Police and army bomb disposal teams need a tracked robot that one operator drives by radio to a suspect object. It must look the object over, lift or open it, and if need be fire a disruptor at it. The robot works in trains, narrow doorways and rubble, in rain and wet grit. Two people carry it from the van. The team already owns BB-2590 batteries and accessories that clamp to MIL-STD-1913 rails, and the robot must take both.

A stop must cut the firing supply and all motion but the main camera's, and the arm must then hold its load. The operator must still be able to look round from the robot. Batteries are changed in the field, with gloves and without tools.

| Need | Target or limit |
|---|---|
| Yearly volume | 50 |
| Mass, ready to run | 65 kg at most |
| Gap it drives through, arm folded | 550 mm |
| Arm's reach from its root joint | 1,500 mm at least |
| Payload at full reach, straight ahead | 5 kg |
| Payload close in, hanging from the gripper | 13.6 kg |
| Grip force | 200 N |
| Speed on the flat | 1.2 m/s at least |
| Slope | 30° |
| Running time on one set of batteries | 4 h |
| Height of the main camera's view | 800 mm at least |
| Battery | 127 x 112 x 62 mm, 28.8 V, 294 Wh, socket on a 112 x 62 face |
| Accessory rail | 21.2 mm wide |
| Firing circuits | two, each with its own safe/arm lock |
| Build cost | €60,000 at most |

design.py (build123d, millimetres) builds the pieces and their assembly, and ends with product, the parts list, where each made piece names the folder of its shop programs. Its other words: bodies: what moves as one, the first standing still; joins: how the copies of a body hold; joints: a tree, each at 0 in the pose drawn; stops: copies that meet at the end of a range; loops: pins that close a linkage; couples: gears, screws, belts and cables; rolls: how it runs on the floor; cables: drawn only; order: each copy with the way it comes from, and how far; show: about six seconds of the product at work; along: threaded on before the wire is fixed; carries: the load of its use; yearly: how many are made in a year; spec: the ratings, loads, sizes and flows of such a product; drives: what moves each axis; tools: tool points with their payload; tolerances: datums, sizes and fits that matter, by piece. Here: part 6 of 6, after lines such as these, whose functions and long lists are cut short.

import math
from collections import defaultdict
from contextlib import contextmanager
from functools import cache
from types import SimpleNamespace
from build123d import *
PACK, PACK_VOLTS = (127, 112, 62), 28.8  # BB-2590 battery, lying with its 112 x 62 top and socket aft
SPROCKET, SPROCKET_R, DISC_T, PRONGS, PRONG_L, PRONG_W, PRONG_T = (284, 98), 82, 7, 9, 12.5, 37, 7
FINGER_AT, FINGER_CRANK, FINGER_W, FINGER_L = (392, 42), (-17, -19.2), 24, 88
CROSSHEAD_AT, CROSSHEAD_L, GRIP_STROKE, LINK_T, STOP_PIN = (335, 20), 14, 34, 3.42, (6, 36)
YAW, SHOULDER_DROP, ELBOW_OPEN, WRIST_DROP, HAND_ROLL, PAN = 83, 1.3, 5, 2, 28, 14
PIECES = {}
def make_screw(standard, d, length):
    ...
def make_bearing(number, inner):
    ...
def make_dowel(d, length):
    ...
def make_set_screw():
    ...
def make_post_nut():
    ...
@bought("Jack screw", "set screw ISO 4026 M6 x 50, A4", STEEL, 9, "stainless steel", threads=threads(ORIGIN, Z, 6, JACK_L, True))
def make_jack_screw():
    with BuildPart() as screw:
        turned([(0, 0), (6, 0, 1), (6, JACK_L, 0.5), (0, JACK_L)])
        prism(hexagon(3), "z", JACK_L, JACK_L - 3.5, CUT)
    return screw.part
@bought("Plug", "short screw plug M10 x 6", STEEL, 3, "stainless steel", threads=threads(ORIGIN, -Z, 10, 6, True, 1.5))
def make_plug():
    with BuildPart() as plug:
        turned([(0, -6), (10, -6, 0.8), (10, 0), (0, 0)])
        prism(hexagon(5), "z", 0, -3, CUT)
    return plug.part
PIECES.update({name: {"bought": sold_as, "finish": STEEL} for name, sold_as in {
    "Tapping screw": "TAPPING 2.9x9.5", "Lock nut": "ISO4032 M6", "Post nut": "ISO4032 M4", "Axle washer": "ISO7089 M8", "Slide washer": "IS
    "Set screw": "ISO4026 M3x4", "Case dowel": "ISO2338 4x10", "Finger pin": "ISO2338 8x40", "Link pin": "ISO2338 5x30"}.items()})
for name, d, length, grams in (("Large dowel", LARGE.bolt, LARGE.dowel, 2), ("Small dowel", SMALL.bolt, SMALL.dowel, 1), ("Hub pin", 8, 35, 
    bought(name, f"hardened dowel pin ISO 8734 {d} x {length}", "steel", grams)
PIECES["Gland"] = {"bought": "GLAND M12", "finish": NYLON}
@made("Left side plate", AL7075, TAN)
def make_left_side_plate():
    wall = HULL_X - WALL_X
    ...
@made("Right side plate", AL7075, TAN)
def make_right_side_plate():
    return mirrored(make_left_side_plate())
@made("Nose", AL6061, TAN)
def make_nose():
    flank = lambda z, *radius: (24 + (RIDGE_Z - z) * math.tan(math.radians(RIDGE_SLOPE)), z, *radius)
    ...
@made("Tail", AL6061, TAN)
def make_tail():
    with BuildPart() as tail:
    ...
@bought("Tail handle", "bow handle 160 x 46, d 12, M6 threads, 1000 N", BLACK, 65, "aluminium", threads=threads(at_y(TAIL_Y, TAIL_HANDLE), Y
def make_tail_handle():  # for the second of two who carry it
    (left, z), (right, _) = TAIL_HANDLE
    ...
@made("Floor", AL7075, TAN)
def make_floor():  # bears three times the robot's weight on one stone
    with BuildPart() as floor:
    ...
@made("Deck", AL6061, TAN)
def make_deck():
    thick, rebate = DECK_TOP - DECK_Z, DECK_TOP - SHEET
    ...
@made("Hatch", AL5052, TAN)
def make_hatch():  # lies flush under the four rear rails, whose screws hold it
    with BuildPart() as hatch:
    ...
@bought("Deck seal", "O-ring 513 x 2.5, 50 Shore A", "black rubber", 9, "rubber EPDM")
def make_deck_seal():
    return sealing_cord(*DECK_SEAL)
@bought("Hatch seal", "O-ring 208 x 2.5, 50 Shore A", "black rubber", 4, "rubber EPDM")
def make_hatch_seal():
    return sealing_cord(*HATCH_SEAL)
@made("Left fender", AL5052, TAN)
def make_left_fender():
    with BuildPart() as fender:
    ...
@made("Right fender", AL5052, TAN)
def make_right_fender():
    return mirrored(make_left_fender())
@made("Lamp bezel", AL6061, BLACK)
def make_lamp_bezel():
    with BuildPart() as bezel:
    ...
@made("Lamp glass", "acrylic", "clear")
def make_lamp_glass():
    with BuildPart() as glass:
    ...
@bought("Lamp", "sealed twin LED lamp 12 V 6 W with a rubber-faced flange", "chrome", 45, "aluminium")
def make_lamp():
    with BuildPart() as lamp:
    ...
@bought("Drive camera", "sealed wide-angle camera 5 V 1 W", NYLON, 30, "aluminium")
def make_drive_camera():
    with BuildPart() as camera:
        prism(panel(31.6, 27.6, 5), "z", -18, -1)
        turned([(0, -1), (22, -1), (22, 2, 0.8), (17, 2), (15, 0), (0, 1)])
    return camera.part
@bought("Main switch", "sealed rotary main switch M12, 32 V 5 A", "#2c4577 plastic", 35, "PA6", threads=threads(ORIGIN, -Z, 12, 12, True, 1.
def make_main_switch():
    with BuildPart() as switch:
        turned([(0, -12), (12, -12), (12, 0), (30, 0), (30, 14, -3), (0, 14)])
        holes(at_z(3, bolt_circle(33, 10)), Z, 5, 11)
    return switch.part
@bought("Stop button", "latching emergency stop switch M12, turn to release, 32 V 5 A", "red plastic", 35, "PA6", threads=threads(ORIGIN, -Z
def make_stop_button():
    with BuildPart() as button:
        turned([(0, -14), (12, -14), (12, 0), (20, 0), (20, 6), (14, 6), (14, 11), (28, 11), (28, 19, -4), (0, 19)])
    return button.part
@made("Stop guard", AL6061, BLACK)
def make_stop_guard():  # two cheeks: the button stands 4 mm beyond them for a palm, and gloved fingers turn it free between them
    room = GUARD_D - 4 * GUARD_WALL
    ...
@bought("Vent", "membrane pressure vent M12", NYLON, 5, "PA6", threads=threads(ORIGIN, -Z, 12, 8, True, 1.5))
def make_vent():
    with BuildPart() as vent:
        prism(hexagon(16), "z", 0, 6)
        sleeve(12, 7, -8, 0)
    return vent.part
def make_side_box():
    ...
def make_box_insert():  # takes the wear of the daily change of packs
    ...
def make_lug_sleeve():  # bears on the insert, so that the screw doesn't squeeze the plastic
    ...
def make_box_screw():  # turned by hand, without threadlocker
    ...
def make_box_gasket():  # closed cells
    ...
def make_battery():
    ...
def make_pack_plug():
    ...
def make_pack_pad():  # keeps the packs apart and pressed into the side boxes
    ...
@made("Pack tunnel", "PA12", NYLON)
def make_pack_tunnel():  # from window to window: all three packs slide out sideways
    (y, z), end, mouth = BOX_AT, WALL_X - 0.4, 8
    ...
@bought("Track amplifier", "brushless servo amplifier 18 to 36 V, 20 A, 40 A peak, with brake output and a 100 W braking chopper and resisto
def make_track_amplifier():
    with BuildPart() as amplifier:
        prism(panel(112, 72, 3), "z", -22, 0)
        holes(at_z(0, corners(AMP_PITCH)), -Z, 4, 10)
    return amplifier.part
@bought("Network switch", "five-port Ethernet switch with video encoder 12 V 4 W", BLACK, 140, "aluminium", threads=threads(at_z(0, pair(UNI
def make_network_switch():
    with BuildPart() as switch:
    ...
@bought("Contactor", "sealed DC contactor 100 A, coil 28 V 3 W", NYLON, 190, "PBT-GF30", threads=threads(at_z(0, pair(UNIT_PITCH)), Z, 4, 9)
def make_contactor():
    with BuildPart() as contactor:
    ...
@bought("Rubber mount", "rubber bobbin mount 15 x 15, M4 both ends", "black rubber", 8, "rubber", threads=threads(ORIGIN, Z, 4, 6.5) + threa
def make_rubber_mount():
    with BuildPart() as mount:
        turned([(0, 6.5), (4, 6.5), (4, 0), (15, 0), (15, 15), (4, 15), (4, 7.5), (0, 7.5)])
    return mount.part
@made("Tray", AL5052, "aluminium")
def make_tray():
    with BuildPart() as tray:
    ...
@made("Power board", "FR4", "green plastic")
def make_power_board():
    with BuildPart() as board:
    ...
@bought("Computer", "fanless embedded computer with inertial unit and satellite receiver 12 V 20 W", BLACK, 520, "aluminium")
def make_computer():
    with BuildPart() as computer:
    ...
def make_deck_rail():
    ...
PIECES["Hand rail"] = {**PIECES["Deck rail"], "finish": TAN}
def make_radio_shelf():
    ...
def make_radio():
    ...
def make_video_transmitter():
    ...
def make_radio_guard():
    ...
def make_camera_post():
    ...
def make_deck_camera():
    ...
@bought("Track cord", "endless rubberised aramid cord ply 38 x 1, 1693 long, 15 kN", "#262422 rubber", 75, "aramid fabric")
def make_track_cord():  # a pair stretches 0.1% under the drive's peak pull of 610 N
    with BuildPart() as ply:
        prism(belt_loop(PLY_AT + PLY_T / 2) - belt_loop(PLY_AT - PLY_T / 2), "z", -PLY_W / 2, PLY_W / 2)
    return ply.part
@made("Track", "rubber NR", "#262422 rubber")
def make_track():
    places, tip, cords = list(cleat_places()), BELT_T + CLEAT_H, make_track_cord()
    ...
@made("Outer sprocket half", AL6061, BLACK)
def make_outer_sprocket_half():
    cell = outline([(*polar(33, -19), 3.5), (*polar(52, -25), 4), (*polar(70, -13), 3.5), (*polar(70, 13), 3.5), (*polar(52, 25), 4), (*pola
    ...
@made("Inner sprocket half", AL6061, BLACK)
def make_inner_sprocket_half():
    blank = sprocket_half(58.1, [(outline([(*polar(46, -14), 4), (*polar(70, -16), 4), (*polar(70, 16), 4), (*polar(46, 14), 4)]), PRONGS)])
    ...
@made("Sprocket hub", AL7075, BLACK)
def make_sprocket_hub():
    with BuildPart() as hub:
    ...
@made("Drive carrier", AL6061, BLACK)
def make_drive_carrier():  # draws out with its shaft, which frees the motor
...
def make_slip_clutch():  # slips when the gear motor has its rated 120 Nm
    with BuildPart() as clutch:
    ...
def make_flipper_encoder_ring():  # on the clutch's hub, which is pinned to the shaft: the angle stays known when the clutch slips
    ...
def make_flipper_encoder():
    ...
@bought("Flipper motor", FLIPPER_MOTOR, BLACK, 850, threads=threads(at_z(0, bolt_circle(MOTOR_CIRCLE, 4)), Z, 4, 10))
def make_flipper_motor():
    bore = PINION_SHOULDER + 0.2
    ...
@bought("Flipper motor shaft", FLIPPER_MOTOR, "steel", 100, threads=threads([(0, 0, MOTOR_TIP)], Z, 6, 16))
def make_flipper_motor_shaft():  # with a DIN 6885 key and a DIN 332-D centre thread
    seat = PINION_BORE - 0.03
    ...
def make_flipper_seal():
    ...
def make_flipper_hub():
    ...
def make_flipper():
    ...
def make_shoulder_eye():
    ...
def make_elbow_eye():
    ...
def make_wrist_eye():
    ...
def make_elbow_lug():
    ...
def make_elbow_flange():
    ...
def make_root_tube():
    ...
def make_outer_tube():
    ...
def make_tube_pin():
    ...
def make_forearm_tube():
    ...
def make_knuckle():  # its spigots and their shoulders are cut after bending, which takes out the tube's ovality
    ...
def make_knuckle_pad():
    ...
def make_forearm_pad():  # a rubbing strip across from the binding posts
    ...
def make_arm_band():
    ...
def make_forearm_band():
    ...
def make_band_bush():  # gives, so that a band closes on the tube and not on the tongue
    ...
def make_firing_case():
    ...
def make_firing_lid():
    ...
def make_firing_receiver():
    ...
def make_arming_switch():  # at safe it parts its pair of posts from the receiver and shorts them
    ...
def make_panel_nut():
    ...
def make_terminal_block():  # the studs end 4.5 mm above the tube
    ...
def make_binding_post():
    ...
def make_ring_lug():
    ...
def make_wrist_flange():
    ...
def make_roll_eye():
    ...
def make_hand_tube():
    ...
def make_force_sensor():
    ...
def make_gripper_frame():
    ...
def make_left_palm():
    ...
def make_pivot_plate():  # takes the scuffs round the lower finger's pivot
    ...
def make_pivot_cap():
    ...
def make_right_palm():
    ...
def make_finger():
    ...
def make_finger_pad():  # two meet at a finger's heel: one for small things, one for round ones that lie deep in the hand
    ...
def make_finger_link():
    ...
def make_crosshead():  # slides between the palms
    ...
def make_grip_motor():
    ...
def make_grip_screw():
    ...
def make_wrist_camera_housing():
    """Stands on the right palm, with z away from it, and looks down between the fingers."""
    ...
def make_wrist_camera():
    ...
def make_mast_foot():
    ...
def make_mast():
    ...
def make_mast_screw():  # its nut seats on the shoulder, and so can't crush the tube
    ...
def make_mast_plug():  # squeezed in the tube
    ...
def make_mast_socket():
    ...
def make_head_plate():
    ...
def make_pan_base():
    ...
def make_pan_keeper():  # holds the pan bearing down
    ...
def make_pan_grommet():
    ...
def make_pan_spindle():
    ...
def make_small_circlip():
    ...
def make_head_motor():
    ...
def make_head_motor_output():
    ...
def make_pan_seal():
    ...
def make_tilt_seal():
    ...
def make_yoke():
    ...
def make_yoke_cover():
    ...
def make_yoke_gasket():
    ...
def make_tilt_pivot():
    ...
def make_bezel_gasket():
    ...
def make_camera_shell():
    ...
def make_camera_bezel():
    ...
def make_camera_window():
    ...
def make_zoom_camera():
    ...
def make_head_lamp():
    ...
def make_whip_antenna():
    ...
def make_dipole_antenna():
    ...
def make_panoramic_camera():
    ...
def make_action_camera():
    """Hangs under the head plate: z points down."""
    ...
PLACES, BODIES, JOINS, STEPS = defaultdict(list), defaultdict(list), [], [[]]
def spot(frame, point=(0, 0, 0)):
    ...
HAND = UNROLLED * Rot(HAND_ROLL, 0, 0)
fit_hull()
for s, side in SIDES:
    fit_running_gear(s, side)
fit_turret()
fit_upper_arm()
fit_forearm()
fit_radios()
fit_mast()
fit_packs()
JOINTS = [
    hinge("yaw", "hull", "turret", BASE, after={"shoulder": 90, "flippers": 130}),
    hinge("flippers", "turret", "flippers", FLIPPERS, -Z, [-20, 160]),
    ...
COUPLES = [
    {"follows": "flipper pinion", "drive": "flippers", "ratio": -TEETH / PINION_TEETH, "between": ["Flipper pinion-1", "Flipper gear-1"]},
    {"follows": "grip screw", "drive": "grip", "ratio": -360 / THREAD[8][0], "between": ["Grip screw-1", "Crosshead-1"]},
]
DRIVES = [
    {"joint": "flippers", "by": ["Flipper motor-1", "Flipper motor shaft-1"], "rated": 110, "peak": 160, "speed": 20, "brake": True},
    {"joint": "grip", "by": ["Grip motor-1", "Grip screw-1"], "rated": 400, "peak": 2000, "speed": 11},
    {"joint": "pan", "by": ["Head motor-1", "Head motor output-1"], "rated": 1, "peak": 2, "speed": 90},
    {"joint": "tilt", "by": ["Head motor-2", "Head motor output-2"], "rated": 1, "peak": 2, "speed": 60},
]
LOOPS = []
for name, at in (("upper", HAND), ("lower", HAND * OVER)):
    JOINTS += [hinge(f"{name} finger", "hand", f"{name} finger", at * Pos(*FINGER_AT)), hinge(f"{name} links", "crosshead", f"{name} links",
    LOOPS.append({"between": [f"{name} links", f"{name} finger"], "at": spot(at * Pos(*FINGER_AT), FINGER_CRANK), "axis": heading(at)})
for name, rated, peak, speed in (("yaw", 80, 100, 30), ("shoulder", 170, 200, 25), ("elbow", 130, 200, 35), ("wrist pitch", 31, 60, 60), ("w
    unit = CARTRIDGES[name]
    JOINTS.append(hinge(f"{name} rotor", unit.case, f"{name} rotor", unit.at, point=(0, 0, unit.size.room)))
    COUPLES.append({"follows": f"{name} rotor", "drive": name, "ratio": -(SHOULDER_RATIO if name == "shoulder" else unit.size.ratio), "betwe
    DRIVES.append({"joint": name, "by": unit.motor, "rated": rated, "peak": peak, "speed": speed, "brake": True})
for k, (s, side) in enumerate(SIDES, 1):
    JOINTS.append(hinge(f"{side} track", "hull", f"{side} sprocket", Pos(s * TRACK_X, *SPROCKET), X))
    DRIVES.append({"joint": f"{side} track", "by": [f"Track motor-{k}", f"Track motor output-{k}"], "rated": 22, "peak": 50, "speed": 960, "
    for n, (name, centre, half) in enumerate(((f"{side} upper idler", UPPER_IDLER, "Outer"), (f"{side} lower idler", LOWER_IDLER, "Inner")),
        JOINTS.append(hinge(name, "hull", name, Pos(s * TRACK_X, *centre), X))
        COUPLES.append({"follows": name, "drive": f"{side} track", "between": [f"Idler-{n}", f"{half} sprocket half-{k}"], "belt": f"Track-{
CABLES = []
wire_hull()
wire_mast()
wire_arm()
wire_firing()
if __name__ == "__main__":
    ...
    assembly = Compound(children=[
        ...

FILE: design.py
        *[at * make_flipper_encoder() for at in PLACES["Flipper encoder"]],  # Flipper encoder
        *[at * make_flipper_encoder_ring() for at in PLACES["Flipper encoder ring"]],  # Flipper encoder ring
        *[at * make_dowel(8, 40) for at in PLACES["Clutch pin"]],  # Clutch pin
        *[at * make_flipper_gear() for at in PLACES["Flipper gear"]],  # Flipper gear
        *[at * make_bearing("6005", inner=False) for at in PLACES["Bearing 6005 outer ring"]],  # Bearing 6005 outer ring
        *[at * make_bearing("6005", inner=True) for at in PLACES["Bearing 6005 inner ring"]],  # Bearing 6005 inner ring
        *[at * make_large_barrel() for at in PLACES["Large barrel"]],  # Large barrel
        *[at * DRUM_REDUCER[0] for at in PLACES["Shoulder reducer"]],  # Shoulder reducer
        *[at * DRUM_REDUCER[0] for at in PLACES["Large reducer"]],  # Large reducer
        *[at * DRUM_REDUCER[1] for at in PLACES["Shoulder reducer output"]],  # Shoulder reducer output
        *[at * DRUM_REDUCER[1] for at in PLACES["Large reducer output"]],  # Large reducer output
        *[at * DRUM_REDUCER[2] for at in PLACES["Shoulder reducer input"]],  # Shoulder reducer input
        *[at * DRUM_REDUCER[2] for at in PLACES["Large reducer input"]],  # Large reducer input
        *[at * make_large_retainer() for at in PLACES["Large retainer"]],  # Large retainer
        *[at * LARGE_UNITS["lip seal"] for at in PLACES["Large lip seal"]],  # Large lip seal
        *[at * LARGE_UNITS["bearing outer ring"] for at in PLACES["Large bearing outer ring"]],  # Large bearing outer ring
        *[at * LARGE_UNITS["bearing inner ring"] for at in PLACES["Large bearing inner ring"]],  # Large bearing inner ring
        *[at * make_output_snap_ring() for at in PLACES["Output snap ring"]],  # Output snap ring
        *[at * make_screw("ISO4762", 2.5, 8) for at in PLACES["Cap screw M2.5x8"]],  # Cap screw M2.5x8
        *[at * LARGE_UNITS["brake"] for at in PLACES["Large brake"]],  # Large brake
        *[at * LARGE_UNITS["brake disc"] for at in PLACES["Large brake disc"]],  # Large brake disc
        *[at * make_eye_key() for at in PLACES["Eye key"]],  # Eye key
        *[at * make_dowel(4, 10) for at in PLACES["Case dowel"]],  # Case dowel
        *[at * make_gear_cover() for at in PLACES["Gear cover"]],  # Gear cover
        *[at * make_screw("ISO4762", 3, 35) for at in PLACES["Cap screw M3x35"]],  # Cap screw M3x35
        *[at * make_screw("ISO7380", 3, 12) for at in PLACES["Button screw M3x12"]],  # Button screw M3x12
        *[at * make_flipper_seal() for at in PLACES["Flipper seal"]],  # Flipper seal
        *[at * make_motor_cover() for at in PLACES["Motor cover"]],  # Motor cover
        *[at * make_screw("ISO4762", 3, 40) for at in PLACES["Cap screw M3x40"]],  # Cap screw M3x40
        *[at * make_large_servo_board() for at in PLACES["Large servo board"]],  # Large servo board
        *[at * make_driver_chip() for at in PLACES["Driver chip"]],  # Driver chip
        *[at * make_yaw_slip_ring() for at in PLACES["Yaw slip ring"]],  # Yaw slip ring
        *[at * make_yaw_slip_ring_rotor() for at in PLACES["Yaw slip ring rotor"]],  # Yaw slip ring rotor
        *[at * make_lead_tube() for at in PLACES["Lead tube"]],  # Lead tube
        *[at * make_tube_driver() for at in PLACES["Tube driver"]],  # Tube driver
        *[at * make_tube_grommet() for at in PLACES["Tube grommet"]],  # Tube grommet
        *[at * make_set_screw() for at in PLACES["Set screw"]],  # Set screw
        *[at * LARGE_UNITS["O-ring"] for at in PLACES["Large O-ring"]],  # Large O-ring
        *[at * make_yaw_cap() for at in PLACES["Yaw cap"]],  # Yaw cap
        *[at * make_screw("ISO7380", 2.5, 10) for at in PLACES["Button screw M2.5x10"]],  # Button screw M2.5x10
        *[at * make_flipper_hub() for at in PLACES["Flipper hub"]],  # Flipper hub
        *[at * make_dowel(8, 35) for at in PLACES["Hub pin"]],  # Hub pin
        *[at * make_flipper() for at in PLACES["Flipper"]],  # Flipper
        *[at * make_root_tube() for at in PLACES["Root tube"]],  # Root tube
        *[at * make_arm_band() for at in PLACES["Arm band"]],  # Arm band
        *[at * make_shoulder_eye() for at in PLACES["Shoulder eye"]],  # Shoulder eye
        *[at * make_knuckle() for at in PLACES["Knuckle"]],  # Knuckle
        *[at * make_outer_tube() for at in PLACES["Outer tube"]],  # Outer tube
        *[at * make_elbow_lug() for at in PLACES["Elbow lug"]],  # Elbow lug
        *[at * make_tube_pin() for at in PLACES["Tube pin"]],  # Tube pin
        *[at * make_knuckle_pad() for at in PLACES["Knuckle pad"]],  # Knuckle pad
        *[at * make_lead_grommet() for at in PLACES["Lead grommet"]],  # Lead grommet
        *[at * make_firing_case() for at in PLACES["Firing case"]],  # Firing case
        *[at * make_band_bush() for at in PLACES["Band bush"]],  # Band bush
        *[at * make_firing_receiver() for at in PLACES["Firing receiver"]],  # Firing receiver
        *[at * make_firing_lid() for at in PLACES["Firing lid"]],  # Firing lid
        *[at * make_arming_switch() for at in PLACES["Arming switch"]],  # Arming switch
        *[at * make_panel_nut() for at in PLACES["Panel nut"]],  # Panel nut
        *[at * make_elbow_flange() for at in PLACES["Elbow flange"]],  # Elbow flange
        *[at * make_screw("ISO10642", 5, 10) for at in PLACES["Countersunk screw M5x10"]],  # Countersunk screw M5x10
        *[at * SPACERS[8] for at in PLACES["Spacer 8"]],  # Spacer 8
        *[at * make_heat_sink() for at in PLACES["Heat sink"]],  # Heat sink
        *[at * make_thermal_pad() for at in PLACES["Thermal pad"]],  # Thermal pad
        *[at * make_large_cap() for at in PLACES["Large cap"]],  # Large cap
        *[at * make_way_seal() for at in PLACES["Way seal"]],  # Way seal
        *[at * make_forearm_tube() for at in PLACES["Forearm tube"]],  # Forearm tube
        *[at * make_forearm_band() for at in PLACES["Forearm band"]],  # Forearm band
        *[at * make_elbow_eye() for at in PLACES["Elbow eye"]],  # Elbow eye
        *[at * make_wrist_eye() for at in PLACES["Wrist eye"]],  # Wrist eye
        *[at * make_terminal_block() for at in PLACES["Terminal block"]],  # Terminal block
        *[at * make_forearm_pad() for at in PLACES["Forearm pad"]],  # Forearm pad
        *[at * make_binding_post() for at in PLACES["Binding post"]],  # Binding post
        *[at * make_ring_lug() for at in PLACES["Ring lug"]],  # Ring lug
        *[at * make_post_nut() for at in PLACES["Post nut"]],  # Post nut
        *[at * make_small_barrel() for at in PLACES["Small barrel"]],  # Small barrel
        *[at * SMALL_UNITS["stator"] for at in PLACES["Small stator"]],  # Small stator
        *[at * make_small_rotor_shaft() for at in PLACES["Small rotor shaft"]],  # Small rotor shaft
        *[at * SMALL_UNITS["rotor"] for at in PLACES["Small rotor"]],  # Small rotor
        *[at * make_small_end_plate() for at in PLACES["Small end plate"]],  # Small end plate
        *[at * SMALL_REDUCER[0] for at in PLACES["Small reducer"]],  # Small reducer
        *[at * SMALL_REDUCER[1] for at in PLACES["Small reducer output"]],  # Small reducer output
        *[at * SMALL_REDUCER[2] for at in PLACES["Small reducer input"]],  # Small reducer input
        *[at * make_small_retainer() for at in PLACES["Small retainer"]],  # Small retainer
        *[at * SMALL_UNITS["lip seal"] for at in PLACES["Small lip seal"]],  # Small lip seal
        *[at * make_small_hub() for at in PLACES["Small hub"]],  # Small hub
        *[at * make_dowel(4, 10) for at in PLACES["Small dowel"]],  # Small dowel
        *[at * make_small_hub_grommet() for at in PLACES["Small hub grommet"]],  # Small hub grommet
        *[at * SMALL_UNITS["bearing outer ring"] for at in PLACES["Small bearing outer ring"]],  # Small bearing outer ring
        *[at * SMALL_UNITS["bearing inner ring"] for at in PLACES["Small bearing inner ring"]],  # Small bearing inner ring
        *[at * make_small_ring_nut() for at in PLACES["Small ring nut"]],  # Small ring nut
        *[at * make_backing_ring() for at in PLACES["Backing ring"]],  # Backing ring
        *[at * SMALL_UNITS["brake"] for at in PLACES["Small brake"]],  # Small brake
        *[at * SMALL_UNITS["brake disc"] for at in PLACES["Small brake disc"]],  # Small brake disc
        *[at * make_small_cable_tube() for at in PLACES["Small cable tube"]],  # Small cable tube
        *[at * make_wrist_flange() for at in PLACES["Wrist flange"]],  # Wrist flange
        *[at * make_screw("ISO4762", 4, 8) for at in PLACES["Cap screw M4x8"]],  # Cap screw M4x8
        *[at * make_roll_eye() for at in PLACES["Roll eye"]],  # Roll eye
        *[at * make_gripper_frame() for at in PLACES["Gripper frame"]],  # Gripper frame
        *[at * make_grip_motor() for at in PLACES["Grip motor"]],  # Grip motor
        *[at * make_grip_screw() for at in PLACES["Grip screw"]],  # Grip screw
        *[at * make_screw("ISO4762", 3, 16) for at in PLACES["Cap screw M3x16"]],  # Cap screw M3x16
        *[at * make_crosshead() for at in PLACES["Crosshead"]],  # Crosshead
        *[at * make_dowel(5, 30) for at in PLACES["Link pin"]],  # Link pin
        *[at * make_finger_link() for at in PLACES["Finger link"]],  # Finger link
        *[at * make_finger() for at in PLACES["Finger"]],  # Finger
        *[at * make_finger_pad() for at in PLACES["Finger pad"]],  # Finger pad
        *[at * make_right_palm() for at in PLACES["Right palm"]],  # Right palm
        *[at * SPACERS[10] for at in PLACES["Spacer 10"]],  # Spacer 10
        *[at * make_grip_board() for at in PLACES["Grip board"]],  # Grip board
        *[at * make_screw("ISO7380", 2.5, 6) for at in PLACES["Button screw M2.5x6"]],  # Button screw M2.5x6
        *[at * make_dowel(*STOP_PIN) for at in PLACES["Stop pin"]],  # Stop pin
        *[at * make_left_palm() for at in PLACES["Left palm"]],  # Left palm
        *[at * make_dowel(8, 40) for at in PLACES["Finger pin"]],  # Finger pin
        *[at * make_deck_rail() for at in PLACES["Hand rail"]],  # Hand rail
        *[at * make_wrist_camera_housing() for at in PLACES["Wrist camera housing"]],  # Wrist camera housing
        *[at * make_wrist_camera() for at in PLACES["Wrist camera"]],  # Wrist camera
        *[at * make_screw("ISO4762", 4, 10) for at in PLACES["Cap screw M4x10"]],  # Cap screw M4x10
        *[at * make_pivot_plate() for at in PLACES["Pivot plate"]],  # Pivot plate
        *[at * make_pivot_cap() for at in PLACES["Pivot cap"]],  # Pivot cap
        *[at * make_force_sensor() for at in PLACES["Force sensor"]],  # Force sensor
        *[at * make_screw("ISO4762", 4, 16) for at in PLACES["Cap screw M4x16"]],  # Cap screw M4x16
        *[at * make_hand_tube() for at in PLACES["Hand tube"]],  # Hand tube
        *[at * make_small_servo_board() for at in PLACES["Small servo board"]],  # Small servo board
        *[at * make_roll_slip_ring() for at in PLACES["Roll slip ring"]],  # Roll slip ring
        *[at * make_roll_slip_ring_rotor() for at in PLACES["Roll slip ring rotor"]],  # Roll slip ring rotor
        *[at * SMALL_UNITS["O-ring"] for at in PLACES["Small O-ring"]],  # Small O-ring
        *[at * make_small_cap() for at in PLACES["Small cap"]],  # Small cap
        *[at * make_screw("ISO7380", 2.5, 8) for at in PLACES["Button screw M2.5x8"]],  # Button screw M2.5x8
        *[at * make_radio_shelf() for at in PLACES["Radio shelf"]],  # Radio shelf
        *[at * make_radio() for at in PLACES["Radio"]],  # Radio
        *[at * make_video_transmitter() for at in PLACES["Video transmitter"]],  # Video transmitter
        *[at * make_radio_guard() for at in PLACES["Radio guard"]],  # Radio guard
        *[at * make_screw("ISO7380", 4, 10) for at in PLACES["Button screw M4x10"]],  # Button screw M4x10
        *[at * make_camera_post() for at in PLACES["Camera post"]],  # Camera post
        *[at * make_screw("ISO10642", 5, 12) for at in PLACES["Countersunk screw M5x12"]],  # Countersunk screw M5x12
        *[at * make_deck_camera() for at in PLACES["Deck camera"]],  # Deck camera
        *[at * make_mast_foot() for at in PLACES["Mast foot"]],  # Mast foot

        *[at * make_screw("ISO4762", 6, 16) for at in PLACES["Cap screw M6x16"]],  # Cap screw M6x16
        *[at * make_head_plate() for at in PLACES["Head plate"]],  # Head plate
        *[at * make_head_motor() for at in PLACES["Head motor"]],  # Head motor
        *[at * make_head_motor_output() for at in PLACES["Head motor output"]],  # Head motor output
        *[at * make_screw("ISO4762", 3, 8) for at in PLACES["Cap screw M3x8"]],  # Cap screw M3x8
        *[at * make_slip_ring() for at in PLACES["Slip ring"]],  # Slip ring
        *[at * make_slip_ring_rotor() for at in PLACES["Slip ring rotor"]],  # Slip ring rotor
        *[at * make_pan_base() for at in PLACES["Pan base"]],  # Pan base
        *[at * make_pan_spindle() for at in PLACES["Pan spindle"]],  # Pan spindle
        *[at * make_pan_grommet() for at in PLACES["Pan grommet"]],  # Pan grommet
        *[at * make_pan_keeper() for at in PLACES["Pan keeper"]],  # Pan keeper
        *[at * make_small_circlip() for at in PLACES["Small circlip"]],  # Small circlip
        *[at * make_bearing("6805", inner=False) for at in PLACES["Bearing 6805 outer ring"]],  # Bearing 6805 outer ring
        *[at * make_bearing("6805", inner=True) for at in PLACES["Bearing 6805 inner ring"]],  # Bearing 6805 inner ring
        *[at * make_yoke() for at in PLACES["Yoke"]],  # Yoke
        *[at * make_pan_seal() for at in PLACES["Pan seal"]],  # Pan seal
        *[at * make_screw("ISO4762", 3, 12) for at in PLACES["Cap screw M3x12"]],  # Cap screw M3x12
        *[at * make_camera_shell() for at in PLACES["Camera shell"]],  # Camera shell
        *[at * make_zoom_camera() for at in PLACES["Zoom camera"]],  # Zoom camera
        *[at * make_tilt_seal() for at in PLACES["Tilt seal"]],  # Tilt seal
        *[at * make_bezel_gasket() for at in PLACES["Bezel gasket"]],  # Bezel gasket
        *[at * make_camera_bezel() for at in PLACES["Camera bezel"]],  # Camera bezel
        *[at * make_camera_window() for at in PLACES["Camera window"]],  # Camera window
        *[at * make_head_lamp() for at in PLACES["Head lamp"]],  # Head lamp
        *[at * make_tilt_pivot() for at in PLACES["Tilt pivot"]],  # Tilt pivot
        *[at * make_yoke_gasket() for at in PLACES["Yoke gasket"]],  # Yoke gasket
        *[at * make_yoke_cover() for at in PLACES["Yoke cover"]],  # Yoke cover
        *[at * make_mast_socket() for at in PLACES["Mast socket"]],  # Mast socket
        *[at * make_mast() for at in PLACES["Mast"]],  # Mast
        *[at * make_mast_screw() for at in PLACES["Mast screw"]],  # Mast screw
        *[at * make_action_camera() for at in PLACES["Action camera"]],  # Action camera
        *[at * make_mast_plug() for at in PLACES["Mast plug"]],  # Mast plug
        *[at * make_whip_antenna() for at in PLACES["Whip antenna"]],  # Whip antenna
        *[at * make_panoramic_camera() for at in PLACES["Panoramic camera"]],  # Panoramic camera
        *[at * make_dipole_antenna() for at in PLACES["Dipole antenna"]],  # Dipole antenna
        *[at * make_screw("ISO4762", 5, 25) for at in PLACES["Cap screw M5x25"]],  # Cap screw M5x25
        *[at * make_battery() for at in PLACES["Battery"]],  # Battery
        *[at * make_pack_plug() for at in PLACES["Pack plug"]],  # Pack plug
        *[at * make_pack_pad() for at in PLACES["Pack pad"]],  # Pack pad
        *[at * make_side_box() for at in PLACES["Side box"]],  # Side box
        *[at * make_box_gasket() for at in PLACES["Box gasket"]],  # Box gasket
        *[at * make_box_insert() for at in PLACES["Box insert"]],  # Box insert
        *[at * make_lug_sleeve() for at in PLACES["Lug sleeve"]],  # Lug sleeve
        *[at * make_box_screw() for at in PLACES["Box screw"]],  # Box screw
    ])

product = {
    "name": "Tracked bomb disposal robot",
    "yearly": 50,
    "pieces": PIECES,
    "bodies": dict(BODIES),
    "joins": JOINS,
    "joints": JOINTS,
    "stops": [{"joint": "grip", "at": GRIP_STROKE, "between": ["Crosshead-1", "Stop pin-1"]}],
    "loops": LOOPS,
    "couples": COUPLES,
    "drives": DRIVES,
    # Full reach is ahead, over the flippers; to the side the computer holds the arm's moment under the 108 Nm that the tracks resist
    "tools": [{"on": "Gripper frame-1", "at": spot(HAND, (FINGER_AT[0] + FINGER_L - 15, 0, 0)), "payload_kg": 5}],
    "carries": [{"on": ["Gripper frame-1"], "newtons": 135}],  # 13.6 kg close in, with the hand hanging
    "rolls": {"along": [0, -1, 0], "wheels": []},
    "cables": CABLES,
    "tolerances": {"together": [["Left palm", "Right palm"]]},  # the fingers' pivots are reamed through both palms on their frame, and the three stay a set
    "order": STEPS[0],
    "show": [
        {"move": {"shoulder": 75, "elbow": 60, "wrist pitch": 120, "flippers": 35, "pan": -60}, "seconds": 1.5},
        {"move": {"yaw": YAW, "pan": 0, "left track": 360, "right track": 360, "roll": round(math.tau * SPROCKET_R)}, "seconds": 1.5},
        {"move": {"flippers": 0, "shoulder": 140, "elbow": 105, "wrist pitch": 205, "grip": GRIP_STROKE, "wrist roll": -90 - HAND_ROLL, "tilt": -30}, "seconds": 1.5},
        {"move": {"grip": 6}, "seconds": 0.7},
        {"move": {"shoulder": 100, "elbow": 115, "wrist pitch": 215, "tilt": 15}, "seconds": 1.3},
    ],
    "spec": {
        "grams": 50000,
        "volts": PACK_VOLTS,
        "run_hours": 4,
        "work": [{"drive": "grip", "by": "motor", "out": "upper finger", "travel": 83, "newtons": 200 * (FINGER_L - 15), "rated": 2000}],  # 200 N at the pads, on the motor's peak; the screw then holds it
    },
}
